We buy teaching equipment by tender for the technical colleges of several regions. Their robotics courses need a low-cost pair of small servo robot arms: a learner moves a leader arm by hand, and a follower arm with a gripper copies it.

1. We need 3,000 pairs a year. This is a cheap product, and price weighs most in the award.
2. The gripper must reach over the table, tilt and roll. A computer must read every joint angle of the leader and command the follower.
3. The follower reaches at least 400 mm from its turning axis to the grip point, and turns at least 90° to each side.
4. It lifts 200 g at full reach for a few seconds at a time. With the arm drawn in, it bears 5 N downward at the grip point.
5. It picks up anything from thin parts to 20 mm blocks. An unloaded joint makes a quarter turn in half a second.
6. The leader can be moved with one hand and stays where it is let go.
7. Each arm fixes to a table edge 18 to 30 mm thick without drilling, and its base takes up at most 125 mm of that edge. Each set includes one loose spare fixing.
8. A set with its fixings weighs at most 2 kg, so that one person can carry several.
9. The colleges supply one adapter per arm (7.4 V DC, 4 A, 5.5 × 2.1 mm plug, centre positive) and USB-C leads.
10. Use is indoors, at 10 to 30 °C. Learners must be able to replace a broken piece with a screwdriver.
11. The maker is a filament-printing shop with many small machines. The courses change the design every year, so moulds and press tools can't be paid for. Assembly is by hand.

**Design reasoning**

**What the lift joint has to carry**

Pan, lift, elbow, wrist pitch and wrist roll put the gripper over the table, tilt it and roll it. The jaw makes a sixth drive. Five axes can't give every orientation at every point, but the brief doesn't ask for that, and a sixth axis in the wrist would add weight where it costs most.

Every joint needs a motor, a reducer and an angle sensor. Six 42 mm steppers at about 0.28 kg each would put 1.7 kg into one arm, against 2 kg for the whole set. Plain hobby servos are light but don't report their angle. I take a serial bus servo, the STS3215: 55 g, metal gears and a 12-bit encoder, with all six on one three-wire bus. Twelve of them weigh 660 g.

With 345:1 gears it is rated at 0.49 N m, stalls at 1.91 N m and runs at 270°/s. The axes are 116 mm apart from lift to elbow and 135 mm from elbow to pitch, and the grip point lies 159 mm beyond. From the lift axis that makes 410 mm; the pan axis is another 30 mm back, so the reach is 440 mm.

At full reach the joints need:

- **Lift:** 0.2 kg × 9.81 × 0.41 m = 0.80 N m for the payload. The moving links, about 0.44 kg centred some 0.23 m out, add 1.0 N m. The total is 1.8 N m.
- **Elbow:** about 1.1 N m.
- **Pitch:** about 0.5 N m, which is roughly its rating.

The lift servo therefore works at 94% of stall. A second servo beside it would cure that, at the price of another drive and a wider shoulder. The brief asks for a few seconds, so I keep one, but the margin is too thin: at just under 4 A, about 0.17 Ω in leads, contacts, fuse and the stop switch that the arm still needs costs 0.66 V, or 9%, and leaves 1.74 N m, less than the lift needs. A spring across the follower's lift joint must carry half of the links' 1.0 N m, which leaves 0.8 + 0.5 = 1.3 N m, 68% of stall; its place, and its pull with the arm folded back, have to be worked out.

The 5 N load needs care about what "drawn in" means. With forearm and hand both level, the elbow would need 5 × 0.29 + 0.5 = 2.0 N m, and it stalls. With the upper arm upright, the forearm level and the hand pointing down, the load hangs about 155 mm ahead of the lift axis. The lift then needs 0.78 + 0.5 = 1.3 N m and the elbow about 1.0 N m. Both are below stall but above rating.

**Forks round a servo**

The servo can be the joint itself. Its body sits in one link, and the next link is a fork over a splined horn on one face and an idler horn on the other. A single horn would be cheaper, but it would put the arm's whole bending moment into one small output bearing. I use forks at pan, lift, elbow, pitch and the follower's jaw. Roll turns along the arm, where a fork has no room, so the hand overhangs one horn there. The leader's trigger also hangs on one horn, as it carries only a finger.

The horn faces are 36.6 mm apart and the fork's seats 36.9 mm, so the fork slides on and its screws draw the idler out by 0.3 mm. Each horn takes four M3 × 6 screws on a 14 mm circle. At stall each screw in the driven horn carries 1.91 / (4 × 0.007) = 68 N. On 3.5 mm of plastic under a 3 mm screw that is 6.5 MPa, even if clamping friction does nothing.

**Links for a printer farm**

The maker prints, and the yearly changes rule out moulds. So the links can be 24 mm thick, closed and without draft. There are 14 printed shapes, and nine of them serve both arms: white for the follower, black for the leader. A pair takes 23 prints.

PLA is cheap, stiff and prints reliably. It softens near 60 °C, which a room never reaches but a stalled servo might. I choose the printing position by the load. Upper arm, forearm, wrist and both jaws lie so that their layers run along them, and the two sleeves stand on end so that theirs run round the servo. The base stands on its rear face, where its lattice, cable arch and pointed holes need no support. Deep bores for screw heads that lie across the build have a pointed roof for the same reason.

**Two hands**

The follower's fixed jaw is one piece with the housing of its servo. The moving jaw is a short fork with an arched finger. For a 20 mm block it opens about 15° from shut, and the arch keeps the rest of the finger off the block while the tip presses. The tip works about 77 mm from the jaw axis, so the pinch is 0.49 / 0.077 = 6.4 N at rating and 25 N at stall. Holding 5 N by friction with the hand down takes 5 / (2 × 0.3) = 8.3 N, which again is for short holds.

The leader has the same housing, with a pistol grip and a finger loop. Lower gearing is easier to push backward, so pitch, roll and trigger get 147:1, and pan and elbow 191:1. Lift keeps 345:1, because it must hold the arm up by gear friction. The roll servo stalls at 1.41 N m, so, away from the roll's stops, a sideways push 50 mm below its axis can reach 28 N before the joint gives. The grip sits on a tapered tongue, and one screw draws it tight.

**At the table's edge**

A base heavy enough to stand alone would break the mass limit, so each base is held by two bought screw clamps. Straight ahead at full reach, the arm tips about the base's toe, 69 mm ahead of the clamp screws: 1.8 N m / 0.069 m = 26 N, shared by two clamps. Turned to one side, it loads the far clamp with about 20 N. The clamps' throats are 61.5 mm high. Less the 15 mm foot and the 11.4 mm pad, that leaves 35 mm for the table. The loose spare is an ordinary 50 mm G-clamp, which just spans a foot on a 30 mm table, 45 mm together.

The bus board stands on a plate behind the base, beyond the table's edge. The supply plug enters from below while the plate slides in sideways, so pulling the plug doesn't draw the plate out. A resettable 3 A fuse and a transistor guard against short circuits and swapped wires. The leads run from servo to servo in clips and grooves, with free loops at the joints. At the pitch joint they pass through a notch or under the prong's waist, clear of the forearm's sleeve. The roll stops on two lugs at −157° and 163°, so the last lead can't wind up.

A servo draws about 3 A at stall, and its share falls with the square of its torque. At full reach with 200 g and no spring, lift, elbow and pitch together take just under 4 A through the first lead. The adapter can barely give that, and the plugs are rated for 3 A steady, which is one more reason for short lifts. With the spring it is about 3 × (0.68² + 0.58² + 0.26²) = 2.6 A.

**Building and repairing it**

Assembly runs from the base outward. Servo 1 slides in from the front, its lead is laid in the arch, and the motor holder comes down over both. Then come the shoulder and its servo, and so on to the wrist. The hand's four screws must go into the roll horn before the last servo covers them. Every screw in the arms has a cross recess. A 10 mm hole under the last servo lets a learner push it out again. A new servo needs its bus number set before it goes in.

**Check against the brief**

The lift spring and the follower's stop switch (see the end) are not in the model below yet, and it can't be released until both are.

1. Price: not costed. Bought parts, filament, print hours and assembly have to be added up before we bid. The print hours must also show whether the maker's machines can turn out about 69,000 prints a year.
2. Reach over, tilt, roll, read and command: met, with five axes and the jaw.
3. Reach and turn: met, 440 mm and ±110°.
4. 200 g at full reach: missed, as the lift needs 1.8 N m and the voltage losses leave it 1.74. The spring's place and pull have to be worked out first, and the lift is then to be tested with it. 5 N drawn in: borne for short holds only, with the hand down; the elbow stalls if forearm and hand are level. The brief sets no time for this load, so the buyer must say whether a few seconds are enough. The side load on the roll servo's single bearing is to be tested.
5. 20 mm blocks: met by geometry; grip on smooth surfaces is to be tested. Quarter turn: met unloaded, 0.33 s at full speed; the lift joint is slower while it raises an outstretched arm.
6. Leader's feel, and staying put: to be tested. There is no brake, only gear friction.
7. Table edge: met, up to 35 mm thick, with a base 111 mm wide and a spare clamp.
8. Mass: not shown for the whole set. Two arms of about 745 g, four clamps of 40 g and the G-clamp of 115 g make 1.77 kg by estimate, to which the spring and the stop switch with its holder are still to be added; together they may weigh 0.23 kg at most.
9. Adapter and USB-C: the sockets fit; the current with 200 g at full reach, just under 4 A without the spring and about 2.6 A with it, is to be tested.
10. Room temperature: met; the warmth of a servo held near stall is to be tested. Screwdriver repair: met, though changing a hand means taking out its servo first.
11. No moulds or press tools of our own: met.

Learners' fingers get between jaws and links, and the supply plug sits under the board behind the base, where nobody finds it in a hurry. A safe stop is therefore missed: the follower needs a latching stop switch for 5 A in its supply, in reach of the learner's free hand. Loose on the table, it could slide away or be pulled off the edge by its lead. Its holder has to be worked out: without drilling, clear of both arms, and within the 125 mm of edge that a base may take.

Until then only pulling the supply plug cuts the drives, and a loaded arm may then sink. When the supply returns, the control program, which isn't part of the model, must wait for a new start command and then bring the follower slowly to the leader's pose, or the arm could leap to wherever the leader has been moved. The adapter would also fit the follower's own socket and bypass a switch, so once there is one, the program must ask for a push at each start and check that the servos fall silent. How fast the arm sinks once the drives are cut is to be tested.

design.py (build123d, millimetres) builds the pieces and their assembly, and ends with product, the parts list, where each made piece names the folder of its shop programs. Its other words: bodies: what moves as one, the first standing still; joins: how the copies of a body hold; joints: a tree, each at 0 in the pose drawn; stops: copies that meet at the end of a range; cables: drawn only; order: each copy with the way it comes from, and how far; show: about six seconds of the product at work; stands: false if it is held, hung or bolted down; mounted: what a wall, door or bench holds; beside: lies by the product; yearly: how many are made in a year; spec: the ratings, loads, sizes and flows of such a product; drives: what moves each axis; tools: tool points with their payload. Part 1 of 2:

FILE: design.py
"""SO-ARM101 teleoperation set: a white follower arm and a black leader arm, each clamped to a table's edge."""

import math
from functools import cache

from build123d import *


# Axes. In each arm x is forward, y to its left and z up; heights count from the table's top.
ARM_SPACING = 259.5
J2_X, J2_Z = 30.4, 119
J3_X, J3_Z = 28, 112.6
J4_X, J4_Z = 134.9, 5.2
J5_X = 61.1
J6_X, J6_Z = 23.4, 20.2
FOLLOWER_POSE = dict(pan=34.4, lift=-103.6, elbow=89.6, pitch=71.4, roll=0, grip=-10)
LEADER_POSE = dict(pan=36.2, lift=-103.3, elbow=90.5, pitch=34.3, roll=0, grip=-10)
# From the middle pose (upper arm upright, forearm level). The elbow's 194 degrees (97 each way of its own middle) end where the forearm lies on the upper arm.
RANGES = dict(pan=(-110, 110), lift=(-104, 100), elbow=(-103.5, 90.5), pitch=(-95, 95), roll=(-157, 163), grip=(-10, 100))
UNFOLDED = dict(lift=dict(elbow=-80, pitch=0), pitch=dict(elbow=0))  # folded up, lift and pitch have only a part of their range

# STS3215 bus servo, 45.2 x 24.7 x 35 from boss to spline: output along z, body toward -x
SERVO_NOSE, SERVO_TAIL, SERVO_HALF, SERVO_FACE = 10.1, -35.1, 12.35, 14.5
RAISED_HALF, RAISED_Z = 7, 16
MOUNT_Y, MOUNT_NOSE_X, MOUNT_X = 10.25, -8.3, {1: -29, -1: -32.75}
SHAFT_D, SHAFT_FOOT, BOSS_END = 6, 5, -18.2
SPLINE_TEETH, SPLINE_D, SPLINE_ROOT, SPLINE_FOOT, SPLINE_TOP = 25, 5.9, 5.4, 14, 16.8
HORN_D, HORN_HUB, HORN_T, HORN_FACE, HORN_PCD, HORN_SEAT = 19.2, 9, 2.5, 18.3, 14, 17.4
SOCKET_X, SOCKET_Y, SOCKET_FLOOR = -14, 5.3, -5.3
PLUG_W, PLUG_T, PLUG_H, PIN_PITCH, PIN_D, PIN_H = 8.4, 3.6, 8, 2.5, 0.8, 4.5  # Molex 5264, three ways
J1_Z = 46.5
SERVO_5_X = J5_X - HORN_FACE

# Printed fits and screw seats
EDGE = 2.5
FIT, FACE_FIT, LEAD_IN = 0.2, 0.1, 0.5
M3_CLEAR, M3_BORE, M3_FLOOR, KEY_D = 3.4, 6, 3.5, 3.5
M2_PILOT, M2_CLEAR, M2_BORE, M2_FLOOR = 1.5, 2.2, 4.3, 2
ST_PILOT, ST_CLEAR = 2.4, 3.2  # for the handle's 2.9 tapping screw
HORN_PILOT, FORK_PLAY = 0.9, 0.3  # a horn's seat is so deep; a fork is so much wider than its horns, and its screws draw the idler out along the boss
FORK_HALF, HORN_AT = HORN_FACE - HORN_PILOT, {1: HORN_FACE, -1: HORN_FACE + FORK_PLAY}
GROOVE_W, GROOVE_DEPTH = 5.8, 1.7  # for the horn's centre screw
PLUG_WAY, PLUG_WAY_Y = 20.6, (-1.8, 7.4)  # channel under the sleeves, through which a lead is drawn with its plug
WALL, SKIN, RIB, CELL_R = 1.6, 1.4, 0.9, 0.8

# Base, motor holder and board plate
BASE_REAR, FOOT_H, PLINTH_H, PLINTH_HALF, TOWER_H, TOWER_HALF = -59, 15, 30, 21, 72, 16
PROW = [(-21, 8.5, 12), (-15, 0, 5), (-21, -8.5, 12)]
FOOT = [(BASE_REAR, 42.5), (BASE_REAR + 1.5, 44), (-42, 44, 3), (-24, 55.5, 3), (-12, 55.5, 3), (26, 36.5, 2), (26, 27.5, 2), (4, 13.5, 6), (-11, 10.5), (-21, 8.5)]
LATTICE_X, LATTICE_PITCH = 9, (8.5, 10)
LATTICE_ROWS = [(25.5, 2), (20.5, 3), (15.5, 4), (20.5, 4), (25.5, 3), (30.5, 2), (25.5, 2)]  # innermost y and count, from the toe back
DIAMOND_L, DIAMOND_W = 9, 5.2
BOLT_HOLES, BOLT_D = [(18, 31.5), (-51, 31.5)], 5
RELIEFS, RELIEF_H = [(-44, -25), (-8, 0), (6, 14)], 2
ARCH_HALF, ARCH_H, SHAFT_X, CABLE_SHAFT_D = 10.5, 28, -45, 11
HOLDER_REAR, HOLDER_HALF, HOLDER_TOP, HOLDER_STEP, BAND = -65, 20.5, 68, -31, (38, 56)
HOLDER_SCREW_X, HOLDER_SCREW_Z = -49, 46
ENTRY_HALF, ENTRY_Z, ENTRY_BAR, SLIT = 6, (32.5, 37.5), 5, 1.8  # a lead slips edgewise through the slit
PLATE_W, PLATE_H, PLATE_T, PLATE_R, PLATE_Z = 50, 42, 4.6, 5, 59
LUG, LUG_NECK, LUG_T, LUG_DROP = 14, 10, 3.6, 3  # dovetail
LATCH_L, LATCH_W, LATCH_T, LATCH_Y, LATCH_GAP = 20, 6, 2, -13, 0.8
BARB, BARB_L, BARB_IN, BARB_OUT = 0.8, 4, 20, 40  # height, length and the angles of its two ramps
SPACER_AF, SPACER_L, SPACER_SUNK, SPACER_FLOOR = 5, 6, 1, 1.4
BOARD_W, BOARD_H, BOARD_T, BOARD_R, BOARD_HOLE, BOARD_PITCH = 42, 33, 1.6, 2, 2.7, (37, 28)
BUS_AT, JACK_AT, TERMINAL_AT, USB_AT, HEADER_AT = [(-10.1, 13), (1, 13)], (-10.4, -2.9), (0.2, -11.5), (9.8, -12.9), (15.5, 1.5)
BUS_PINS = [(k * PIN_PITCH, 0, 0.85) for k in (-1, 0, 1)]
JACK_PINS = [(0, 0, 1.6), (0, -6, 1.6), (4.7, -3, 1.6)]
TERMINAL_PINS = [(-1.75, 0, 1.2), (1.75, 0, 1.2)]
USB_PINS = [(-2.89, 2.6, 0.65), (2.89, 2.6, 0.65)]
HEADER_PITCH = 2.54
HEADER_PINS = [(i * HEADER_PITCH / 2, j * HEADER_PITCH, 1) for j in (1, 0, -1) for i in (-1, 1)]

# Links
LINK_T, LINK_HALF, POCKET_END = 24, 20, 16  # pockets and sleeves end POCKET_END short of the next axis
SHOULDER_R, SHOULDER_FOOT, SHOULDER_DECK, SPINE, SHOULDER_TOP, SHOULDER_BEVEL = 12.2, 18.4, 75, (36, 45.5), 102, 12
WEDGE_NOSE, WEDGE_HALF, WEDGE_ROOT, WEDGE_R, WEDGE_BLEND = 24.5, 8.5, 40, 5, 2  # the spine is a wedge that points at the pan axis
LEAD_RELIEF = (12.6, 22.4, 2)  # inner and outer radius and depth of the lower prong's dip under the leads of servo 1
UPPER_LEFT, UPPER_RIGHT, UPPER_HALF, UPPER_END, UPPER_TAPER, UPPER_CROTCH = 35, -31.7, 22, 130, (34, 84), 48
UPPER_CLIP, END_SLOT_W = (30, 41), 8
FORE_LEFT, FORE_RIGHT, FORE_TAPER, FORE_CROTCH, FORE_WINDOW, WINDOW_HALF = 25.5, -34, (40, 88), 50, (73, 95), 12
FORE_GROOVE_Y, FORE_GROOVE_DEPTH, FORE_CLIP_X = 17.8, 3, 40
UPPER_CELLS, FORE_CELLS, HANDLE_CELLS = (12, 98), (12, 88), (-88, -33)
SLEEVE_L, SLEEVE_WALL, SLEEVE_FLOOR, SLEEVE_HOLES, SLEEVE_HOLE = 27, 3.2, 2.6, (11, 8.7), 4
WRIST_R, WRIST_HALF, WRIST_H, WRIST_REAR, WRIST_FRONT, WRIST_LIP = 11.5, 27, 30, 23, 62, -13
WRIST_EDGE, BROW_EDGE, WRIST_RAMP = 2, 1.5, (18, 27)  # on the right, the prong ramps out to the servo's tail
LEFT_PRONG = [(0, WRIST_R, WRIST_EDGE), (WRIST_REAR, 7.5, 3.5), (37, 6, 3.5)]  # x, half height and edge radius: it tapers to a waist and dies into the cheek
CHEEK = [(WRIST_REAR, 21, 13), (39, 28, 10), (WRIST_FRONT, 28, 10)]  # x, y and corner radius of the rounded body, which flares toward the hand
BROW = [(38, 31), (44.5, 25, 8), (58, -3, 25), (WRIST_FRONT, WRIST_LIP)]  # its front is cut back along this line, clear of the roll horn
CHEEK_NOTCH, CHEEK_ROOM = (43, 53, 8), 36  # apex, mouth and half height of the notch over the servo's nose; where the hollow behind it starts
WRIST_WINDOW, NOTCH_HALF = (8, 8), 3.3  # in the rear wall, and the notch through which leads leave it upward
STOP_R, STOP_ANGLE, STOP_GAP = (13.5, 20), 20, 0.4  # the roll's two lugs
WRIST_VENTS, VENT_L, VENT_W, VENT_ANGLE = [(34, -20.5), (47.5, -20.5)], 16, 5, 50
LABEL_SEAT = ((31, 46), (-9, 7), 0.4)  # a shallow field in the top plate

# Hands
HAND_REAR, HAND_FRONT, HAND_HALF, HAND_KEEL, HAND_TOP, HAND_BOTTOM, HAND_CHINE, HAND_SHOULDER = 4, 41, 23, 13, 27, -35, -15, 9
HAND_BOSS_D, PUSH_HOLE = 24, 10  # the hole is for pushing the servo out
HAND_PLATE, HAND_POST, HAND_RIB_Y, HAND_BAY = 2.4, 5.5, 6.5, 12  # walls left round the pockets inside
JAW_R, JAW_HALF, JAW_BAR, JAW_NECK, JAW_OPEN = 10.8, 22.8, 16.5, 24, 30
GRIP_Z, GRIP_STEP, GRIP_PADS = -8, 1, (10, 20)  # the gripping faces meet at GRIP_Z, and step back at these distances from the tip
# Sections of the fingers: x, half width, lower and upper z, radius of the back's edges
FIXED_FINGER = [(39, 14, -34, GRIP_Z, 4), (52, 11.5, -30, GRIP_Z, 4), (65, 9.5, -26, GRIP_Z, 4), (78, 7.8, -22, GRIP_Z, 3.5), (91, 6.2, -17.5, GRIP_Z, 3), (104, 4.6, -12, GRIP_Z, 2.5)]
MOVING_FINGER = [(20, 11, -4, 12, 3), (32, 10.2, -4.5, 11, 3), (45, 9.2, -5.5, 8.5, 3), (57, 8, -8, 5, 3), (70, 6.5, -13, -1, 3), (82, 4.8, -15, -9.5, 2.5)]
FINGER_EDGE, FINGER_NOSE = 0.8, 4
PIN_HOLE_D, PIN_HOLE_DEPTH = 1.5, 3
MOVING_HOLES, FIXED_HOLES = (26, 9, 6), [(52, -23), (87, -13.5)]  # first x, pitch and count along the moving finger's back; x and z across the fixed one
ROOT_R = 1.5  # fillet at the root of the handle's tenon
HANDLE_HALF, HANDLE_TOP, HANDLE_ROUND, HANDLE_WALL = 13, -7, 7, 4.4
HANDLE = [(61, HANDLE_TOP), (71, -24, 60), (89, -55, 50), (92, -77, 10), (76, -91, 11), (60, -85, 11), (53, -60, 60), (51, -35, 12), (HAND_FRONT, -32)]
TENON, TENON_Z, HANDLE_FLOOR = (14, 16, 15, 4, 5), -19.5, 4  # a screw along the tenon draws the handle home on its taper
TRIGGER_R, TRIGGER_BAR, LOOP_Y, LOOP_R, LOOP_WALL, LOOP_END, LOOP_DROP = 10, (16.5, 22), (-8, 5), 13, 4.5, 52, 4

# Table clamps, bought whole: y from the frame's back toward the table, z from the table's top. Their throats meet the table's edge, flush with the bases' rear.
TABLE_T, CLAMP_X = 25, 31.5
CLAMP_W, CLAMP_SPINE, CLAMP_JAW, CLAMP_FOOT, CLAMP_AXIS = 20, 12, 11.5, -58, 28
CLAMP_REACH = (37, 45)  # of the upper jaw, which ends short of the shoulder's heel, and of the lower, which carries the nut
CLAMP_BACK = BASE_REAR - CLAMP_SPINE
CLAMP_RIM, CLAMP_WEB, CLAMP_THROAT_R = 2.4, 3.4, 1  # web
THREAD_D, THREAD_DEPTH, THREAD_PITCH, THREAD_PLAY, THREAD_TURNS = 11, 0.9, 2, 0.25, 37
KNOB_D, KNOB_T, KNOB_Z, KNOB_LOBES, KNOB_FLUTE = 34, 9, -112.5, 8, 7
TIP_D, NECK_D, NECK_Z = 6, 8.4, (-37, -33.2)
PAD_D, PAD_T, PAD_CUP, PAD_H, PAD_NUT = 17, 2.4, 14.6, 11.4, 2.2  # under the table
TABLE_Z = -KNOB_Z  # the table is left out; its top lies this far above the clamps' knobs

G_AT, G_TURN, G_REACH, G_OPEN, G_SPINE, G_T, G_SCREW = (77, -120, -6), -15, 27, 54, 17, 11, 6

CUT = Mode.SUBTRACT
SIDES = (1, -1)
HERE = Location()


def frame(origin, x, z):
    return Plane(origin, x_dir=x, z_dir=z).location


# Where each servo lies in the link that holds it
SERVO_1 = Pos(0, 0, J1_Z)
SERVO_2 = frame((J2_X, 0, J2_Z), (0, 0, 1), (0, -1, 0))
SERVO_3 = frame((J3_X, 0, J3_Z), (1, 0, 0), (0, -1, 0))
SERVO_4 = frame((J4_X, 0, J4_Z), (1, 0, 0), (0, -1, 0))
SERVO_5 = frame((SERVO_5_X, 0, 0), (0, 1, 0), (1, 0, 0))
SERVO_6 = frame((J6_X, 0, J6_Z), (0, 0, 1), (0, 1, 0))
# Where each horn lies in the link that it turns; x points along the link, but at J5 z does
HORN_1 = SERVO_1
HORN_2 = frame((0, 0, 0), (0, 0, 1), (0, -1, 0))
HORN_3 = HORN_4 = frame((0, 0, 0), (1, 0, 0), (0, -1, 0))
HORN_5 = frame((-HORN_FACE, 0, 0), (0, 1, 0), (1, 0, 0))
HORN_6 = frame((0, 0, 0), (1, 0, 0), (0, 1, 0))
TRIGGER_CLOCK = 45
HANDLE_ROOT = Pos(HAND_FRONT, 0, TENON_Z)
HANDLE_SCREW = HANDLE_ROOT * frame((TENON[0] + HANDLE_FLOOR, 0, 0), (0, 1, 0), (1, 0, 0))
PLATE = frame((HOLDER_REAR, 0, PLATE_Z), (0, -1, 0), (-1, 0, 0))
BOARD = PLATE * Pos(0, 0, PLATE_T - SPACER_SUNK + SPACER_L)
BOARD_HOLES = [(i * BOARD_PITCH[0] / 2, j * BOARD_PITCH[1] / 2) for i in SIDES for j in SIDES]


def face_of(side):
    """Turns z to point out of the servo's output face (1) or its rear face (-1)."""
    return Rot(0 if side > 0 else 180, 0, 0)


def horn_holes(side=1, clock=0):
    return [face_of(side) * Rot(0, 0, clock + 45 + 90 * k) * Pos(HORN_PCD / 2, 0, HORN_AT[side]) for k in range(4)]


def mount_holes(side):
    return [face_of(side) * Pos(MOUNT_X[side], k * MOUNT_Y, SERVO_FACE) for k in SIDES]


def holder_screws():
    return [frame((HOLDER_SCREW_X, k * TOWER_HALF, HOLDER_SCREW_Z), (1, 0, 0), (0, k, 0)) for k in SIDES]


def socket(k):
    """The floor of a servo's socket, z pointing out of it and x along its row of pins."""
    return frame((SOCKET_X, k * SOCKET_Y, SOCKET_FLOOR), (0, -1, 0), (0, 0, -1))


# Features that many pieces share


def outline(plane, corners):
    """A polygon through (u, v) or (u, v, radius) corners."""
    with BuildSketch(plane) as sketch:
        Polygon(*[c[:2] for c in corners], align=None)
        for u, v, radius in (c for c in corners if len(c) == 3):
            fillet(sketch.vertices().sort_by_distance((u, v, 0))[0], radius)
    return sketch.sketch


def both_sides(corners):
    """Closes half an outline by its mirror image across the first axis."""
    return corners + [(c[0], -c[1], *c[2:]) for c in reversed(corners) if c[1]]


def several(at):
    return at if isinstance(at, list) else [at]


def about(half, middle=0):
    return middle - half, middle + half


def block(x, y, z, mode=Mode.ADD, at=HERE):
    with Locations([place * Pos(*(sum(span) / 2 for span in (x, y, z))) for place in several(at)]):
        Box(*(abs(span[1] - span[0]) for span in (x, y, z)), mode=mode)


def rod(d, z, mode=Mode.ADD, at=HERE):
    with Locations([place * Pos(0, 0, sum(z) / 2) for place in several(at)]):
        Cylinder(d / 2, abs(z[1] - z[0]), mode=mode)


def teardrop(d, z, at, up):
    """Holes that point toward the printer's up, so that they need no support."""
    if abs(Plane(at[0]).z_dir.dot(Vector(up))) > 0.9:
        return rod(d, z, CUT, at)
    with BuildSketch() as drop:
        Circle(d / 2)
        Rectangle(d / 2, d / 2, rotation=-45, align=Align.MIN)
    tool = extrude(drop.sketch, z[1] - z[0], mode=Mode.PRIVATE)
    with Locations([frame(place.position, up, Plane(place).z_dir) * Pos(0, 0, z[0]) for place in at]):
        add(tool, mode=CUT)


def sharp(part):
    """The edges at which two faces meet at an angle."""
    sides = {}
    for face in part.faces():
        for edge in face.edges():
            sides.setdefault(edge, []).append(face.normal_at(edge @ 0.5))
    return ShapeList(edge for edge, normals in sides.items() if len(normals) == 2 and normals[0].dot(normals[1]) < 0.95)


def small_screw_seat(at, up, reach, gap=FACE_FIT):
    rod(M2_CLEAR, (-0.5, gap + M2_FLOOR), CUT, at)
    teardrop(M2_BORE, (gap + M2_FLOOR, reach), at, up)


def servo_pocket(at, up, nose=0, sides=SIDES, reach=12, mouth=lambda edge: True):
    """The room of an STS3215, with a lead-in at its mouth, grooves for its raised covers and seats for its M2 screws."""
    length = (SERVO_TAIL - FIT, nose)
    block(length, about(SERVO_HALF + FIT), about(SERVO_FACE + FACE_FIT), CUT, at)
    chamfer(edges(Select.NEW).filter_by(mouth), LEAD_IN)
    block(length, about(RAISED_HALF + 2 * FIT), about(RAISED_Z + 2 * FIT), CUT, at)
    small_screw_seat([at * hole for side in sides for hole in mount_holes(side)], up, reach)


def lead_channel(at, start):
    """The way of a lead and its plug along the rear face of a servo that stands in a sleeve."""
    block((start, 0), PLUG_WAY_Y, (-PLUG_WAY, -SERVO_FACE + 1), CUT, at)


def cells(corners, span, count, across=(-50, 50), wall=WALL, clear_of=None):
    """The room inside an outline's wall, parted by ribs into cells that the printer can bridge."""
    pitch = (span[1] - span[0] + RIB) / count
    with BuildSketch() as room:
        add(offset(outline(Plane.XY, corners), -wall - CELL_R, mode=Mode.PRIVATE))
        if clear_of:
            add(offset(outline(Plane.XY, clear_of), wall + CELL_R, mode=Mode.PRIVATE), mode=CUT)
        with Locations((sum(span) / 2, sum(across) / 2)):
            Rectangle(span[1] - span[0] - 2 * CELL_R, across[1] - across[0] - 2 * CELL_R, mode=Mode.INTERSECT)
            with GridLocations(pitch, 0, count - 1, 1):
                Rectangle(RIB + 2 * CELL_R, 200, mode=CUT)
    return Sketch([Face(cell.outer_wire().offset_2d(CELL_R)) for cell in room.faces() if cell.area > 20])


def fork_holes(at, up, reach=22, key=True):
    """In each prong a seat, into which the horn slides until it stops on the axis, and four M3 seats; in the driven one a groove for the horn's centre screw."""
    for side in SIDES:
        with BuildSketch(Plane(at * face_of(side)).offset(FORK_HALF + FORK_PLAY)) as seat:
            SlotCenterPoint((-LINK_T / 2, 0), (0, 0), HORN_D + 2 * FIT)
        extrude(seat.sketch, HORN_AT[side] - FORK_HALF - FORK_PLAY, mode=CUT)
        extrude(seat.sketch, -2 * FORK_PLAY, taper=-45, mode=CUT)
    holes = [at * hole for side in SIDES for hole in horn_holes(side)]
    rod(M3_CLEAR, (-0.5, M3_FLOOR), CUT, holes)
    teardrop(M3_BORE, (M3_FLOOR, reach), holes, up)
    with BuildSketch(Plane(at).offset(HORN_FACE - 1)) as groove:
        SlotCenterPoint((-LINK_T / 2, 0), (0, 0), GROOVE_W)
    room = extrude(groove.sketch, GROOVE_DEPTH + 1, mode=Mode.PRIVATE)
    add(room.chamfer(1.1, None, room.faces().sort_by(Axis(at))[-1].edges()), mode=CUT)
    if key:
        rod(KEY_D, (HORN_FACE, HORN_FACE + reach), CUT, at)


def crotch(apex, start=20):
    """The inside of a fork, from one prong's tip round to the other's, as (along, across)."""
    return [(-LINK_T, -FORK_HALF), (start, -FORK_HALF, 25), (apex, -6, 7), (apex, 6, 7), (start, FORK_HALF, 25), (-LINK_T, FORK_HALF)]


def peg(size, at, grow=0, beyond=0):
    """A tapered peg with cut corners, along x."""
    length, width, height, corner, taper = size
    with BuildSketch(Plane(at * Plane.YZ.location)) as root:
        Rectangle(width + 2 * grow, height + 2 * grow)
        chamfer(root.vertices(), corner)
    return extrude(root.sketch, length + beyond, taper=taper, mode=Mode.PRIVATE)


def rim_at(shape, place):
    """The edges of a peg that lie in the place's yz plane."""
    across = Plane(place * Plane.YZ.location)
    return shape.edges().filter_by(lambda e: all(abs(across.to_local_coords(e @ t).Z) < 0.01 for t in (0, 1)))


def tongue(size, at):
    add(solid := peg(size, at))
    for x, finish, amount in ((0, fillet, ROOT_R), (size[0], chamfer, LEAD_IN)):
        finish(ShapeList(edges().sort_by(lambda e: (e.center() - edge.center()).length)[0] for edge in rim_at(solid, at * Pos(x, 0, 0))), amount)


def mortise(size, at):
    """The room for a tongue, with a mouth that clears the fillet at its root."""
    return peg(size, at, beyond=LEAD_IN) + peg((ROOT_R + 0.5, *size[1:4], 45), at, ROOT_R)


def stop_lug(middle, radii, x):
    """A sector about x, its middle turned so far from y."""
    with BuildSketch(Plane(Rot(middle - STOP_ANGLE / 2, 0, 0))) as lug:
        with Locations((sum(x) / 2, sum(radii) / 2)):
            Rectangle(x[1] - x[0], radii[1] - radii[0])
    revolve(lug.sketch, Axis.X, STOP_ANGLE)


def dovetail(play=0):
    """The section of the board plate's lug, across the plate's x."""
    neck, head = LUG_NECK / 2 + play, LUG / 2 + play
    flank = [(neck, 0), (neck, -0.6), (head, 0.6 - LUG_T), (head, -LUG_T - play)]
    return outline(Plane.YZ, [(k * half - LUG_DROP, z) for k in SIDES for half, z in flank[::k]])


# Printed pieces of both arms


def make_base():
    up = (1, 0, 0)
    with BuildPart() as base:
        extrude(outline(Plane.XY, both_sides(FOOT)), FOOT_H, dir=(0, 0, 1))
        chamfer(base.edges().group_by(Axis.Z)[-1].filter_by(lambda e: abs(e.center().Y) > 11), 1)
        for half, shoulder_x, top in ((PLINTH_HALF, -33, PLINTH_H), (TOWER_HALF, HOLDER_STEP, TOWER_H)):
            plan = [(BASE_REAR + 1, -half), (BASE_REAR, 1 - half), (BASE_REAR, half - 1), (BASE_REAR + 1, half), (shoulder_x, half), *PROW, (shoulder_x, -half)]
            extrude(outline(Plane.XY, plan), top, dir=(0, 0, 1))
        chamfer(base.edges().group_by(Axis.Z)[-1], 1)
        teardrop(BOLT_D, (0, FOOT_H), [Pos(x, k * y, 0) for x, y in BOLT_HOLES for k in SIDES], up)
        for x0, x1 in RELIEFS:
            extrude(outline(Plane.XZ, [(x0, 0), (x1, 0), (x1 - RELIEF_H, RELIEF_H), (x0, RELIEF_H)]), 60, both=True, mode=CUT)
        # Servo 1, its lower screws reached from below
        servo_pocket(SERVO_1, up, reach=J1_Z - SERVO_FACE)
        # Ways for the leads: an arch between the feet, a shaft up the tower, an entry under the plate
        block((BASE_REAR, 0), about(ARCH_HALF), (0, ARCH_H), CUT)
        teardrop(CABLE_SHAFT_D, (ARCH_H, TOWER_H), [Pos(SHAFT_X, 0, 0)], up)
        chamfer(base.edges(Select.LAST).group_by(Axis.Z)[-1], 1)
        block((SHAFT_X, 0), about(RAISED_HALF + 2 * FIT), (ARCH_H, J1_Z - SERVO_FACE), CUT)
        block((BASE_REAR, SHAFT_X), about(ENTRY_HALF), ENTRY_Z, CUT)
        block((BASE_REAR + ENTRY_BAR, SHAFT_X + ENTRY_BAR), about(ENTRY_HALF), (ARCH_H, ENTRY_Z[1]), CUT)
        block((BASE_REAR, SHAFT_X), (ENTRY_HALF - SLIT, ENTRY_HALF), (ARCH_H, ENTRY_Z[1]), CUT)
        rod(M2_PILOT, (-5.5, 0), CUT, holder_screws())
        with BuildSketch() as lattice:
            cells = [(LATTICE_X - row * LATTICE_PITCH[0], y + n * LATTICE_PITCH[1]) for row, (y, count) in enumerate(LATTICE_ROWS) for n in range(count)]
            with Locations([(x, k * y) for x, y in cells for k in SIDES]):
                Polygon((DIAMOND_L / 2, 0), (0, DIAMOND_W / 2), (-DIAMOND_L / 2, 0), (0, -DIAMOND_W / 2))
            fillet(lattice.vertices(), 0.6)
        extrude(lattice.sketch, FOOT_H, mode=CUT)
    return base.part


def make_motor_holder():
    """A ring that slides down over the base's tower and round the nose of servo 1."""
    room, nose = SERVO_HALF + FIT, SERVO_NOSE + FIT
    with BuildPart() as holder:
        outside = [(HOLDER_REAR, HOLDER_HALF, 3), (HOLDER_STEP, HOLDER_HALF), (HOLDER_STEP + 4, HOLDER_HALF - 2), (nose + 3, room + 2.5, 4)]
        extrude(outline(Plane.XY.offset(PLINTH_H), both_sides(outside)), HOLDER_TOP - PLINTH_H, dir=(0, 0, 1))
        side = [(HOLDER_REAR, PLINTH_H), (HOLDER_STEP, PLINTH_H), (HOLDER_STEP, BAND[0]), (nose + 3, BAND[0]), (nose + 3, BAND[1]),
                (HOLDER_STEP, BAND[1]), (HOLDER_STEP, HOLDER_TOP), (HOLDER_REAR, HOLDER_TOP)]
        extrude(outline(Plane.XZ, side), HOLDER_HALF, both=True, mode=Mode.INTERSECT)
        chamfer(holder.edges().group_by(Axis.Z)[-1], 1)
        inside = [(BASE_REAR - FIT, TOWER_HALF + FACE_FIT), (HOLDER_STEP + 0.5, TOWER_HALF + FACE_FIT), (HOLDER_STEP + 6, room), (nose, room, 1.5)]
        extrude(outline(Plane.XY, both_sides(inside)), TOWER_H, dir=(0, 0, 1), mode=CUT)
        small_screw_seat(holder_screws(), (0, 0, 1), 6)
        block((HOLDER_REAR, BASE_REAR), about(ENTRY_HALF), (PLINTH_H, ENTRY_Z[1]), CUT)  # open below, so that it comes down astride lead 1
        extrude(PLATE * Pos(-LUG / 2, 0, 0) * dovetail(), LUG / 2 + HOLDER_HALF, dir=(0, -1, 0), mode=CUT)
        block((-LATCH_L / 2 - FIT, BARB_L - LATCH_L / 2 + FIT), about(LATCH_W / 2 + 0.35, LATCH_Y), (-BARB - FIT, 0), CUT, PLATE)
    return holder.part


def make_board_plate():
    with BuildPart() as plate:
        with BuildSketch():
            RectangleRounded(PLATE_W, PLATE_H, PLATE_R)
        extrude(amount=PLATE_T)
        chamfer(plate.edges().group_by(Axis.Z)[-1], 0.8)
        extrude(dovetail(-FIT), LUG / 2, both=True)
        with BuildSketch(Plane.XY.offset(PLATE_T)):
            with Locations(BOARD_HOLES):
                RegularPolygon(SPACER_AF / 2 + FIT, 6, major_radius=False)
        extrude(amount=-SPACER_SUNK, mode=CUT)
        seats = [Pos(x, y, 0) for x, y in BOARD_HOLES]
        rod(BOARD_HOLE, (0, PLATE_T), CUT, seats)
        rod(5.5, (0, PLATE_T - SPACER_SUNK - SPACER_FLOOR), CUT, seats)
        # A spring tongue that goes in tip first: a pull on the plate lifts its barb out, at about 7 N
        root, tip, under = LATCH_L / 2, -LATCH_L / 2, PLATE_T - LATCH_T
        heel, (way_in, way_out) = tip + BARB_L, (BARB / math.tan(math.radians(ramp)) for ramp in (BARB_IN, BARB_OUT))
        block((tip - LATCH_GAP, root), about(LATCH_W / 2 + LATCH_GAP, LATCH_Y), (0, PLATE_T), CUT)
        latch = [(root, PLATE_T), (tip, PLATE_T), (tip, 0), (tip + way_in, -BARB), (heel - way_out, -BARB), (heel, 0), (heel, under), (root, under)]
        extrude(outline(Plane.XZ.offset(-LATCH_Y), latch), LATCH_W / 2, both=True)
    return plate.part


def make_shoulder():
    """A fork over servo 1, with a wedge for its spine and the upright seat of servo 2."""
    up, gap, wall = (-1, 0, 0), about(FORK_HALF, J1_Z), WALL + 0.6
    seat = J2_X + J4_Z - LINK_T / 2
    with BuildPart() as shoulder:
        with BuildSketch():
            taper = math.atan2(LINK_HALF, SPINE[0]) - math.asin(SHOULDER_R / math.hypot(LINK_HALF, SPINE[0]))
            touch = (-SHOULDER_R * math.sin(taper), SHOULDER_R * math.cos(taper))
            Circle(SHOULDER_R)
            Polygon(*both_sides([touch, (SPINE[0], LINK_HALF), (SPINE[1] - EDGE, LINK_HALF), (SPINE[1], LINK_HALF - EDGE)])[::-1], align=None)
        extrude(amount=SHOULDER_DECK)
        seat_plan = both_sides([(seat, LINK_HALF), (SPINE[1] - EDGE, LINK_HALF), (SPINE[1], LINK_HALF - EDGE)])
        extrude(outline(Plane.XY.offset(gap[1]), seat_plan), SHOULDER_TOP - gap[1], dir=(0, 0, 1))
        side = [(-LINK_T, SHOULDER_FOOT), (SPINE[1] - SHOULDER_BEVEL, SHOULDER_FOOT), (SPINE[1], SHOULDER_FOOT + SHOULDER_BEVEL), (SPINE[1], SHOULDER_TOP), (-LINK_T, SHOULDER_TOP)]
        extrude(outline(Plane.XZ, side), LINK_T, both=True, mode=Mode.INTERSECT)
        # The window between the prongs: the wedge's flanks clear the motor holder at both ends of the pan
        flank = Vector(WEDGE_ROOT - WEDGE_NOSE, LINK_HALF - WEDGE_HALF)
        beyond = Vector(WEDGE_NOSE, WEDGE_HALF) + 1.5 * flank
        plan = both_sides([(-LINK_T, beyond.Y), (beyond.X, beyond.Y), (WEDGE_NOSE, WEDGE_HALF, WEDGE_R)])
        window = extrude(outline(Plane.XY.offset(gap[0]), plan), gap[1] - gap[0], dir=(0, 0, 1), mode=Mode.PRIVATE)
        add(window.fillet(WEDGE_BLEND, window.edges().filter_by(Axis.Z, reverse=True).filter_by(lambda e: e.center().X > WEDGE_NOSE - 1)), mode=CUT)
        for z in (SHOULDER_FOOT, *gap, SHOULDER_DECK):
            chamfer(shoulder.edges().filter_by(GeomType.CIRCLE).filter_by(lambda e: e.center().X < 0 and abs(e.center().Z - z) < 0.01), 0.8)
        fork_holes(HORN_1, up, reach=11)
        with BuildSketch(Plane.XZ) as relief:
            inner, outer, dip = LEAD_RELIEF
            Polygon((inner, gap[0]), (inner + dip, gap[0] - dip), (outer - dip, gap[0] - dip), (outer, gap[0]), align=None)
        revolve(relief.sketch, Axis.Z, mode=CUT)
        servo_pocket(SERVO_2, up)
        lead_channel(SERVO_2, SHOULDER_DECK - J2_Z)
        block((seat - 6, J2_X - PLUG_WAY_Y[0]), (RAISED_Z, LINK_HALF), (gap[1], SHOULDER_DECK + 2), CUT)
        block((seat + wall, SPINE[1] - 2 * wall), (wall - LINK_HALF, SERVO_FACE - 1 - wall), (gap[1] + 2 * wall, J2_Z + SERVO_TAIL - wall), CUT)  # cell
    return shoulder.part


def sleeve(back, end):
    """A sleeve round a link's end and its servo, in the servo's frame; back is the link's face under the servo."""
    top, half = SERVO_HALF + FIT + SLEEVE_WALL, LINK_HALF + FIT + SLEEVE_WALL
    link_top, start = LINK_T / 2 - J4_Z + FIT, end - SLEEVE_L
    with BuildPart() as ring:
        with BuildSketch(Plane.YZ.offset(start)):
            with Locations(((top + back - SLEEVE_FLOOR) / 2, 0)):
                RectangleRounded(top - back + SLEEVE_FLOOR, 2 * half, 3.5)
        extrude(amount=SLEEVE_L)
        chamfer(sharp(ring.part), 0.6)
        wide, narrow = LINK_HALF + FIT, SERVO_FACE + FACE_FIT
        bore = both_sides([(back - FIT, wide), (link_top, wide), (link_top, narrow), (SERVO_HALF + FIT, narrow)])
        extrude(outline(Plane.YZ.offset(start), bore), SLEEVE_L, dir=(1, 0, 0), mode=CUT)
        for mouth in (0, -1):
            chamfer(ring.faces().sort_by(Axis.X)[mouth].inner_wires()[0].edges(), LEAD_IN)
        block((start, SERVO_TAIL - 2.5), (0, SERVO_HALF + FIT), about(wide), CUT)
        block((start, end), (0, RAISED_HALF + 2 * FIT), about(RAISED_Z + 2 * FIT), CUT)
        small_screw_seat([hole for side in SIDES for hole in mount_holes(side)], (-1, 0, 0), 12)
        lead_channel(HERE, start)
        block((start + 0.6, end - 0.6), (top - 1, top + 1.2), (-LINK_HALF, -LINK_HALF + 2.5))
        with BuildSketch(Plane.ZX.offset(top)) as holes:
            with Locations((0, (start + end) / 2)), GridLocations(SLEEVE_HOLES[1], SLEEVE_HOLES[0], 4, 2):
                RegularPolygon(SLEEVE_HOLE / 2, 4)
        extrude(holes.sketch, -SLEEVE_WALL, mode=CUT)
    return ring.part


def make_shoulder_sleeve():
    return sleeve(J2_X - SPINE[1], SHOULDER_TOP - J2_Z)


def make_wrist_sleeve():
    return sleeve(-LINK_T / 2 - J4_Z, -POCKET_END)


def make_upper_arm():
    up, half = (1, 0, 0), LINK_T / 2
    with BuildPart() as arm:
        plan = [(-LINK_T, UPPER_LEFT), (UPPER_TAPER[0], UPPER_LEFT, 30), (UPPER_TAPER[1], UPPER_HALF, 30), (UPPER_END, UPPER_HALF, 3),
                (UPPER_END, -UPPER_HALF, 3), (UPPER_TAPER[1], -UPPER_HALF, 30), (UPPER_TAPER[0], UPPER_RIGHT, 30), (-LINK_T, UPPER_RIGHT), *crotch(UPPER_CROTCH)]
        extrude(outline(Plane.YZ, [(c[1], c[0], *c[2:]) for c in plan]), half, both=True)
        with BuildSketch(Plane.XZ) as side:
            Circle(half)
            Rectangle(LINK_T, UPPER_END, align=(Align.CENTER, Align.MIN))
        extrude(side.sketch, UPPER_LEFT, both=True, mode=Mode.INTERSECT)
        fillet(sharp(arm.part), EDGE)
        fork_holes(HORN_2, up)
        servo_pocket(SERVO_3, up)
        block((-5, half), about(END_SLOT_W / 2), (J3_Z, UPPER_END), CUT)
        extrude(Plane.ZY * cells(plan, UPPER_CELLS, 6), half - SKIN, both=True, mode=CUT)
        # Clip for the lead
        y = UPPER_LEFT - 1
        hook = [(half - SKIN, y - 2.5), (half - SKIN, y), (half + 3.4, y), (half + 6, y - 2.6), (half + 6, y - 4.9), (half + 5, y - 4.9), (half + 2.6, y - 2.5)]
        extrude(outline(Plane.XY.offset(UPPER_CLIP[0]), hook), UPPER_CLIP[1] - UPPER_CLIP[0], dir=(0, 0, 1))
    return arm.part


def make_forearm():
    up, half, end = (0, 0, 1), LINK_T / 2, J4_X - POCKET_END
    with BuildPart() as arm:
        plan = [(-LINK_T, FORE_LEFT), (FORE_TAPER[0], FORE_LEFT, 30), (FORE_TAPER[1], LINK_HALF, 30), (end + 9, LINK_HALF), (end + 9, -LINK_HALF),
                (FORE_TAPER[1], -LINK_HALF, 20), (FORE_TAPER[0], FORE_RIGHT, 30), (-LINK_T, FORE_RIGHT), *crotch(FORE_CROTCH)]
        extrude(outline(Plane.XY, plan), half, both=True)
        with BuildSketch(Plane.XZ) as side:
            Circle(half)
            Rectangle(end + 9, LINK_T, align=(Align.MIN, Align.CENTER))
        extrude(side.sketch, -FORE_RIGHT, both=True, mode=Mode.INTERSECT)
        window = both_sides([(FORE_WINDOW[0], WINDOW_HALF - 3, 8.5), (FORE_WINDOW[1], WINDOW_HALF, 3)])
        extrude(outline(Plane.XY, window), half, both=True, mode=CUT)
        fillet(sharp(arm.part).filter_by(lambda e: e.center().X < end + 8), EDGE)
        split(bisect_by=Plane.YZ.offset(end), keep=Keep.BOTTOM)
        fork_holes(HORN_3, up)
        servo_pocket(SERVO_4, up)
        lead_channel(SERVO_4, SERVO_TAIL - 4)
        sleeve_x, tail_x = end - SLEEVE_L, J4_X + SERVO_TAIL
        way = [(sleeve_x, WINDOW_HALF - 3), (tail_x, WINDOW_HALF - 3), (tail_x, PLUG_WAY),
               (sleeve_x + 1, PLUG_WAY), (sleeve_x + 1, LINK_HALF - EDGE), (sleeve_x - 2, LINK_HALF - EDGE)]
        extrude(outline(Plane.XY.offset(J4_Z + PLUG_WAY_Y[0]), way), half, dir=up, mode=CUT)
        extrude(cells(plan, FORE_CELLS, 6, (FORE_RIGHT, FORE_GROOVE_Y - 4.5), clear_of=window), half - SKIN, both=True, mode=CUT)
        extrude(Pos(0, 0, SKIN - half) * cells(plan, FORE_CELLS, 6, clear_of=window), LINK_T - 2 * SKIN - FORE_GROOVE_DEPTH, mode=CUT)
        # Groove and retaining tab for the lead
        y0, y1 = about(2.3, FORE_GROOVE_Y)
        groove = [(FORE_CLIP_X - 18, FORE_LEFT + 1), (FORE_CLIP_X - 6, y0), (FORE_CLIP_X + 28, y0), (FORE_CLIP_X + 28, y1), (FORE_CLIP_X - 1, y1), (FORE_CLIP_X - 7, FORE_LEFT + 1)]
        extrude(outline(Plane.XY.offset(half), groove), FORE_GROOVE_DEPTH, dir=(0, 0, -1), mode=CUT)
        rod(6, (half - 0.6, half + 1), at=Pos(FORE_CLIP_X + 1, y0, 0))
    return arm.part


def make_wrist():
    """A fork over servo 4; servo 5 lies across it and slides in from the right."""
    up, plates, room = (0, 0, 1), WRIST_H / 2, SERVO_HALF + FIT

    def section(x, right, left, high, right_r, left_r):
        return outline(Plane.YZ.offset(x), both_sides([(right, high, right_r), (left, high, left_r)]))

    with BuildPart() as wrist:
        rod(2 * WRIST_R, about(WRIST_HALF), at=HORN_4)
        fillet(sharp(wrist.part), WRIST_EDGE)
        with BuildSketch() as gap:  # between the prongs' tips, with a lead-in
            Polygon(*both_sides([(0, FORK_HALF), (WRIST_R - LEAD_IN, FORK_HALF), (WRIST_R, FORK_HALF + LEAD_IN)]), align=None)
        revolve(gap.sketch, Axis.Y, mode=CUT)
        split(bisect_by=Plane.YZ, keep=Keep.BOTTOM)
        loft([section(x, 0, WRIST_HALF, high, 1, edge) for x, high, edge in LEFT_PRONG], ruled=True)
        ramp = [(0, -WRIST_HALF, WRIST_R, WRIST_EDGE), (WRIST_RAMP[0], -WRIST_HALF, WRIST_R, WRIST_EDGE), (WRIST_RAMP[1], SERVO_TAIL, plates, 1.2), (WRIST_FRONT, SERVO_TAIL, plates, 1.2)]
        loft([section(x, right, WRIST_LIP, high, edge, 1) for x, right, high, edge in ramp], ruled=True)
        loft([section(x, -FORK_HALF, left, plates, 1, radius) for x, left, radius in CHEEK], ruled=True)
        brow = outline(Plane.XY, [*BROW, (WRIST_FRONT + 3, WRIST_LIP), (WRIST_FRONT + 3, BROW[0][1])])
        extrude(brow, plates, both=True, mode=CUT)
        fillet(sharp(wrist.part).filter_by(lambda e: e.center().X > BROW[0][0] and e.center().Y > BROW[2][1]), BROW_EDGE)
        extrude(outline(Plane.XY, both_sides([(-LINK_T, FORK_HALF), (WRIST_REAR, FORK_HALF)])), plates, both=True, mode=CUT)
        fork_holes(HORN_4, up, key=False)
        servo_pocket(SERVO_5, up, nose=SERVO_NOSE + FIT, sides=(1,), mouth=lambda e: e.center().Y < WRIST_LIP)
        block((SERVO_TAIL, 0), about(SPLINE_D / 2 + 0.5), (0, SPLINE_TOP + 0.4), CUT, SERVO_5)
        block((SERVO_TAIL, SHAFT_D / 2 + 0.5), about(SHAFT_D / 2 + 0.5), (BOSS_END - 0.3, 0), CUT, SERVO_5)
        block((WRIST_LIP, WRIST_HALF), about(room), (SERVO_FACE - 5, LINK_T), CUT, SERVO_5)
        apex, mouth, half = CHEEK_NOTCH
        extrude(outline(Plane.XZ, [(apex, 0, 1), (mouth, half), (mouth, -half)]), BROW[0][1], dir=(0, 1, 0), mode=CUT)
        # The cheek is hollow from the servo's side
        hollow = extrude(section(CHEEK_ROOM, 0, WRIST_HALF - 3, room - 1, 1, 9), WRIST_FRONT - CHEEK_ROOM, dir=(1, 0, 0), mode=Mode.PRIVATE)
        add(hollow - extrude(Pos(-2.5, 0, 0) * brow, plates, both=True, mode=Mode.PRIVATE), mode=CUT)
        # Ways for the leads, beyond the sleeve's sweep: a window to the sockets with a notch above it
        block((WRIST_REAR - 2, SERVO_5_X), (SOCKET_X, WRIST_WINDOW[0]), about(WRIST_WINDOW[1]), CUT)
        block((WRIST_REAR - 2, SERVO_5_X), about(NOTCH_HALF, SOCKET_X), about(SERVO_HALF - 1.5), CUT)
        block((WRIST_REAR - 2, WRIST_RAMP[1]), about(NOTCH_HALF, SOCKET_X), (0, plates), CUT)
        with BuildSketch() as vents:
            with Locations([Pos(x, y) * Rot(0, 0, VENT_ANGLE) for x, y in WRIST_VENTS]):
                Polygon(*both_sides([(-VENT_L / 2, 0), ((VENT_W - VENT_L) / 2, -VENT_W / 2), (VENT_L / 2, -VENT_W / 2)]), align=None)
            fillet(vents.vertices(), 0.6)
        extrude(vents.sketch, plates, both=True, mode=CUT)
        block(*LABEL_SEAT[:2], (plates - LABEL_SEAT[2], plates), CUT)
        stop_lug(180, STOP_R, (WRIST_FRONT - 1, J5_X + HAND_REAR - STOP_GAP))
    return wrist.part


# The two hands


@cache
def hand_body():
    """The housing of servo 6, screwed from inside to the roll horn."""
    up, wall = (0, 0, 1), J6_X - SERVO_HALF - FIT
    with BuildPart() as hand:
        section = [(HAND_HALF, HAND_TOP, 8), (HAND_HALF, HAND_CHINE, 12), (HAND_KEEL, HAND_BOTTOM, 4)]
        section += [(-y, z, r) for y, z, r in section[::-1]]
        extrude(outline(Plane.YZ.offset(HAND_REAR), section), HAND_FRONT - HAND_REAR, dir=(1, 0, 0))
        fillet(hand.edges().group_by(Axis.X)[0], EDGE)
        chamfer(hand.edges().group_by(Axis.X)[-1], 1)
        extrude(outline(Plane.XZ, [(wall, HAND_TOP), (wall, HAND_SHOULDER), (HAND_FRONT, -3), (HAND_FRONT, HAND_TOP)]), HAND_HALF, both=True, mode=CUT)
        rod(HAND_BOSS_D, (HORN_FACE - HORN_PILOT, HORN_FACE + HAND_REAR), at=HORN_5)
        rod(HORN_D + 2 * FIT, (HORN_FACE - HORN_PILOT, HORN_FACE), CUT, HORN_5)
        chamfer(hand.edges().group_by(Axis.X)[0].sort_by(SortBy.LENGTH)[0], LEAD_IN)
        rod(GROOVE_W, (HORN_FACE, HORN_FACE + GROOVE_DEPTH), CUT, HORN_5)
        holes = [HORN_5 * hole for hole in horn_holes()]
        rod(M3_CLEAR, (0, M3_FLOOR), CUT, holes)
        teardrop(M3_BORE, (M3_FLOOR, wall + 1), holes, up)
        servo_pocket(SERVO_6, up, nose=SERVO_NOSE, mouth=lambda e: e.center().X > wall + 1)
        block((J6_X, HAND_FRONT), about(SERVO_FACE), (GRIP_Z, HAND_TOP), CUT)
        block((SOCKET_X - 3.5, 0), about(SERVO_HALF), (-HAND_HALF, 0), CUT, SERVO_6)
        rod(PUSH_HOLE, (HAND_BOTTOM, 0), CUT, Pos(J6_X, 0, 0))
        plate, front, floor = HAND_REAR + HAND_PLATE, 2 * J6_X - wall, J6_Z + SERVO_TAIL - FIT
        with BuildSketch() as inside:
            add(offset(outline(Plane.XY, section), -WALL, mode=Mode.PRIVATE))
            with Locations([(k * HAND_RIB_Y, floor) for k in SIDES]):
                Rectangle(WALL, -HAND_BOTTOM, align=(Align.CENTER, Align.MAX), mode=CUT)
        shell = extrude(Plane.YZ.offset(plate) * inside.sketch, front - plate, mode=Mode.PRIVATE)
        brow = HAND_TOP - HAND_PLATE
        bay = outline(Plane.XZ, [(plate, HAND_BOTTOM), (wall + 1, HAND_BOTTOM), (wall + 1, brow), (plate, brow + plate - wall - 1)])
        wings = outline(Plane.XZ, [(plate, HAND_SHOULDER), (wall + 1, HAND_SHOULDER), (wall + 1, brow), (plate, brow + plate - wall - 1)])
        keel = outline(Plane.XZ, [(wall, HAND_BOTTOM), (front, HAND_BOTTOM), (front, floor), (wall, floor)])
        flanks = outline(Plane.XZ, [(x, z) for x, rise in ((wall + HAND_POST, 1), (front - HAND_POST, -1)) for z in (HAND_BOTTOM, HAND_TOP)[::rise]])
        for pocket, half in ((bay, HAND_BAY), (wings, HAND_HALF - 3), (keel, SERVO_FACE - 1), (flanks, HAND_HALF)):
            add(shell & extrude(pocket, half, both=True, mode=Mode.PRIVATE), mode=CUT)
        stop_lug(-sum(RANGES["roll"]) / 2, (HAND_BOSS_D / 2 - 1, STOP_R[1]), (WRIST_FRONT + STOP_GAP - J5_X, HAND_REAR + 1))
    return hand.part

def finger(rows, back, at=HERE):
    """A smooth finger along x with a round tip and a stepped gripping face. Its back is its upper (1) or lower (-1) side; at is the hand's frame with the jaws shut."""
    root, tip, (first, second) = rows[0][0], rows[-1][0], (FIXED_FINGER[-1][0] - pad for pad in GRIP_PADS)
    with BuildPart(mode=Mode.PRIVATE) as blade:
        radii = [(FINGER_EDGE, row[4])[::back] for row in rows]
        loft([outline(Plane.YZ.offset(x), [(-half, low, below), (half, low, below), (half, high, above), (-half, high, above)]) for (x, half, low, high, _), (below, above) in zip(rows, radii)])
        nose = [(root - 1, HAND_HALF), (tip - 2 * FINGER_NOSE, 2.5 * FINGER_NOSE), (tip - 0.2, FINGER_NOSE / 2, FINGER_NOSE)]
        extrude(outline(Plane.XY, both_sides(nose)), -HAND_BOTTOM, both=True, mode=Mode.INTERSECT)
        face = [(first + 20, 0), (first, 0), (first - GRIP_STEP, GRIP_STEP), (second, GRIP_STEP), (second - GRIP_STEP, 2 * GRIP_STEP),
                (HAND_FRONT + 6, 2 * GRIP_STEP), (HAND_FRONT, -GRIP_STEP), (HAND_FRONT, -8), (first + 20, -8)]
        extrude(at * outline(Plane.XZ, [(x, GRIP_Z + back * depth) for x, depth in face]), HAND_HALF, both=True, mode=CUT)
    return blade.part


def make_fixed_jaw():
    """The housing of servo 6 and its finger, in one piece."""
    with BuildPart() as jaw:
        add(hand_body())
        add(finger(FIXED_FINGER, -1))
        with BuildSketch(Plane.XZ) as holes:
            with Locations(FIXED_HOLES):
                Circle(PIN_HOLE_D / 2)
        extrude(holes.sketch, HAND_HALF, both=True, mode=CUT)
    return jaw.part


def make_moving_jaw():
    """A short fork over both horns of servo 6 and its finger, in one piece."""
    shut = (Pos(J6_X, 0, J6_Z) * Rot(0, -RANGES["grip"][0], 0)).inverse()
    with BuildPart() as jaw:
        plan = [(-LINK_T, JAW_HALF), (JAW_BAR + 2, JAW_HALF, 4), (JAW_NECK, FORK_HALF - 3, 4), (JAW_NECK, 3 - FORK_HALF, 4), (JAW_BAR + 2, -JAW_HALF, 4), (-LINK_T, -JAW_HALF),
                (-LINK_T, -FORK_HALF), (JAW_BAR, -FORK_HALF, 2), (JAW_BAR, FORK_HALF, 2), (-LINK_T, FORK_HALF)]
        extrude(outline(Plane.XY, plan), JAW_R, both=True)
        with BuildSketch(Plane.XZ) as side:
            Circle(JAW_R)
            Rectangle(LINK_T + 4, 2 * JAW_R, align=(Align.MIN, Align.CENTER))
        extrude(side.sketch, JAW_HALF, both=True, mode=Mode.INTERSECT)
        chamfer(sharp(jaw.part), 0.5)
        fork_holes(HORN_6, (0, 0, -1), reach=6)
        add(finger(MOVING_FINGER, 1, shut))
        split(bisect_by=Plane.XY.offset(JAW_R), keep=Keep.BOTTOM)
        first, pitch, count = MOVING_HOLES
        spots = [jaw.part.find_intersection_points(Axis((first + k * pitch, 0, LINK_T), (0, 0, -1)))[0][0] for k in range(count)]
        rod(PIN_HOLE_D, (-PIN_HOLE_DEPTH, 1), CUT, [Pos(spot) for spot in spots])
    return jaw.part


def make_leader_hand():
    with BuildPart() as hand:
        add(hand_body())
        tongue(TENON, HANDLE_ROOT)
        rod(ST_PILOT, (-HANDLE_FLOOR - TENON[0], 0), CUT, HANDLE_SCREW)
    return hand.part


def make_handle():
    with BuildPart() as handle:
        side = [(HAND_FRONT - 9, HANDLE_TOP + 9), (HANDLE[0][0] - 5.3, HANDLE_TOP + 9), *HANDLE[1:-1], (HAND_FRONT - 9, HANDLE[-1][1] + 2)]
        extrude(outline(Plane.XZ, side), HANDLE_HALF, both=True)
        rim = handle.edges().filter_by(lambda e: abs(e.center().Y) > 1 and e.center().Z < HANDLE_TOP + 8 and e.center().X > HAND_FRONT - 8)
        fillet(rim, HANDLE_ROUND)
        block((HAND_FRONT, 100), about(HANDLE_HALF), (-100, HANDLE_TOP), Mode.INTERSECT)
        add(mortise(TENON, HANDLE_ROOT), mode=CUT)
        rod(ST_CLEAR, (-HANDLE_FLOOR, 0), CUT, HANDLE_SCREW)
        teardrop(M3_BORE, (0, 20), [HANDLE_SCREW], (0, 1, 0))  # under the trigger
        room = cells([(c[1], c[0], *c[2:]) for c in side], HANDLE_CELLS, 4, (HAND_FRONT + 10, 100), wall=HANDLE_WALL)
        extrude(Plane.ZX * room, HANDLE_HALF - 3, both=True, mode=CUT)
    return handle.part


def make_trigger():
    """A plate on the horn of servo 6, a bar across the servo's nose, and the finger loop."""
    with BuildPart() as trigger:
        with BuildSketch(Plane.XZ.offset(-HORN_FACE)):
            Circle(TRIGGER_R)
            Rectangle(TRIGGER_BAR[1], 2 * TRIGGER_R, align=(Align.MIN, Align.CENTER))
        extrude(amount=-M3_FLOOR)
        block(TRIGGER_BAR, (LOOP_Y[0], HORN_FACE), about(TRIGGER_R))
        chamfer(trigger.edges().filter_by(Axis.Y).group_by(Axis.X)[-1], 2.5)
        chamfer(trigger.faces().sort_by(Axis.Y)[-1].edges(), 0.6)
        with BuildSketch(Plane.XZ.offset(-LOOP_Y[0])) as loop:
            low, high = about(LOOP_R, -LOOP_DROP)
            add(outline(Plane.XY, [(TRIGGER_BAR[0], low, 7), (LOOP_END, low, LOOP_R - 0.5), (LOOP_END, high, LOOP_R - 0.5), (TRIGGER_BAR[0], high)]))
            with Locations(((TRIGGER_BAR[1] + LOOP_END - LOOP_WALL) / 2, -LOOP_DROP)):
                RectangleRounded(LOOP_END - LOOP_WALL - TRIGGER_BAR[1], 2 * (LOOP_R - LOOP_WALL), LOOP_R - LOOP_WALL - 0.5, mode=CUT)
        ring = extrude(loop.sketch, LOOP_Y[1] - LOOP_Y[0], dir=(0, 1, 0), mode=Mode.PRIVATE)
        add(ring.chamfer(1, None, ring.edges().filter_by(Axis.Y, reverse=True)))
        rod(M3_CLEAR, (0, M3_FLOOR), CUT, [HORN_6 * hole for hole in horn_holes(clock=TRIGGER_CLOCK)])
        rod(M3_BORE, (HORN_FACE, HORN_FACE + M3_FLOOR), CUT, HORN_6)
    return trigger.part


# Bought table clamp


def round_thread(d, start, turns):
    """A right-hand round thread from z = start: an eccentric circle that turns once a pitch."""
    section = Face(Wire.make_circle((d - THREAD_DEPTH) / 2, Plane((THREAD_DEPTH / 2, 0, start))))
    turn = Solid.extrude_linear_with_rotation(section, (0, 0, start), (0, 0, THREAD_PITCH), 360)
    return Solid(turn.wrapped).fuse(*(Pos(0, 0, k * THREAD_PITCH) * turn for k in range(1, turns)), glue=True)


def thread_start(z):
    """The last height under z at which a thread is in step with the screw's."""
    return z - (z - KNOB_Z - KNOB_T) % THREAD_PITCH


def make_clamp_frame():
    """An I-section: two rims round a web, with the nut in its lower jaw."""
    top, jaw, half = FOOT_H + CLAMP_JAW, CLAMP_FOOT + CLAMP_JAW, CLAMP_W / 2

    def side(inset, radius):
        back, (upper, lower) = inset - CLAMP_AXIS, (reach - CLAMP_AXIS - inset for reach in CLAMP_REACH)
        throat, hollow = CLAMP_SPINE - CLAMP_AXIS - inset, CLAMP_THROAT_R + inset
        return outline(Plane.YZ, [(back, CLAMP_FOOT + inset, radius), (lower, CLAMP_FOOT + inset, radius), (lower, jaw - inset, radius), (throat, jaw - inset, hollow),
                                  (throat, FOOT_H + inset, hollow), (upper, FOOT_H + inset, radius), (upper, top - inset, radius), (back, top - inset, radius)])

    with BuildPart() as clamp:
        extrude(side(0, 1.5), half, both=True)
        fillet([edge for k in (0, -1) for edge in clamp.faces().sort_by(Axis.X)[k].edges()], 0.5)
        for k in SIDES:
            extrude(Pos(k * CLAMP_WEB / 2, 0, 0) * side(CLAMP_RIM, 1), half, dir=(k, 0, 0), mode=CUT)
        rod(THREAD_D + 2 * CLAMP_RIM, (CLAMP_FOOT + 1, jaw - 1))
        add(round_thread(THREAD_D + 2 * THREAD_PLAY, thread_start(CLAMP_FOOT - 1), 8), mode=CUT)
    return clamp.part


def make_clamp_screw():
    start = KNOB_Z + KNOB_T
    with BuildPart() as screw:
        with BuildSketch(Plane.XY.offset(KNOB_Z)) as knob:
            Circle(KNOB_D / 2)
            with PolarLocations(KNOB_D / 2 + KNOB_FLUTE / 4, KNOB_LOBES):
                Circle(KNOB_FLUTE / 2, mode=CUT)
            fillet(knob.vertices(), 2)
        extrude(amount=KNOB_T)
        chamfer(sharp(screw.part), 0.8)
        add(round_thread(THREAD_D, start, THREAD_TURNS))
        with BuildSketch(Plane.XZ) as turned_off:
            neck, tip, rim, end = NECK_D / 2, TIP_D / 2, THREAD_D / 2 + 1, -TABLE_T - PAD_T
            Polygon((rim, NECK_Z[0]), (rim, NECK_Z[1] + rim - neck), (neck, NECK_Z[1]), (neck, NECK_Z[0]), align=None)
        revolve(turned_off.sketch, Axis.Z, mode=CUT)
        with Locations((0, 0, start + THREAD_TURNS * THREAD_PITCH)):
            Cone(neck, tip, end - start - THREAD_TURNS * THREAD_PITCH, align=(Align.CENTER, Align.CENTER, Align.MIN))
    return screw.part


def make_clamp_pad():
    """One turn of thread in its mouth screws over the tip and then runs free in the neck, so the pad swivels and stays on."""
    floor, mouth, room = -TABLE_T - PAD_T, -TABLE_T - PAD_H, THREAD_D / 2 + THREAD_PLAY + 0.1
    with BuildPart() as pad:
        rod(PAD_D, (floor, -TABLE_T))
        rod(PAD_CUP, (mouth, floor))
        chamfer(pad.edges().group_by(Axis.Z)[0], 0.6)
        with BuildSketch(Plane.XZ):
            Polygon((0, floor), (0, mouth + PAD_NUT - 0.5), (room - 1.5, mouth + PAD_NUT - 0.5), (room, mouth + PAD_NUT + 1), (room, floor), align=None)
        revolve(axis=Axis.Z, mode=CUT)
        add(round_thread(THREAD_D + 2 * THREAD_PLAY, thread_start(mouth), 4), mode=CUT)
    return pad.part


# Other bought parts


def spline(z):
    """The 25-tooth servo spline."""
    with BuildSketch(Plane.XY.offset(z)) as teeth:
        Polygon(*[Vector((SPLINE_ROOT if k % 2 else SPLINE_D) / 2, 0).rotate(Axis.Z, 180 * k / SPLINE_TEETH) for k in range(2 * SPLINE_TEETH)], align=None)
    return teeth.sketch


def plug_room(at, mode=CUT):
    """A three-way plug's outline with its key."""
    block(about(PLUG_W / 2), about(PLUG_T / 2), (0, PLUG_H + 2 * (mode == CUT)), mode, at)
    block(about(0.8), (-PLUG_T / 2 - 0.5, 0), (0, PLUG_H + 2 * (mode == CUT)), mode, at)


def plug_pins(at, mode=Mode.ADD):
    rod(PIN_D, (0, PIN_H), mode, [place * Pos(x, y, 0) for place in several(at) for x, y, _ in BUS_PINS])
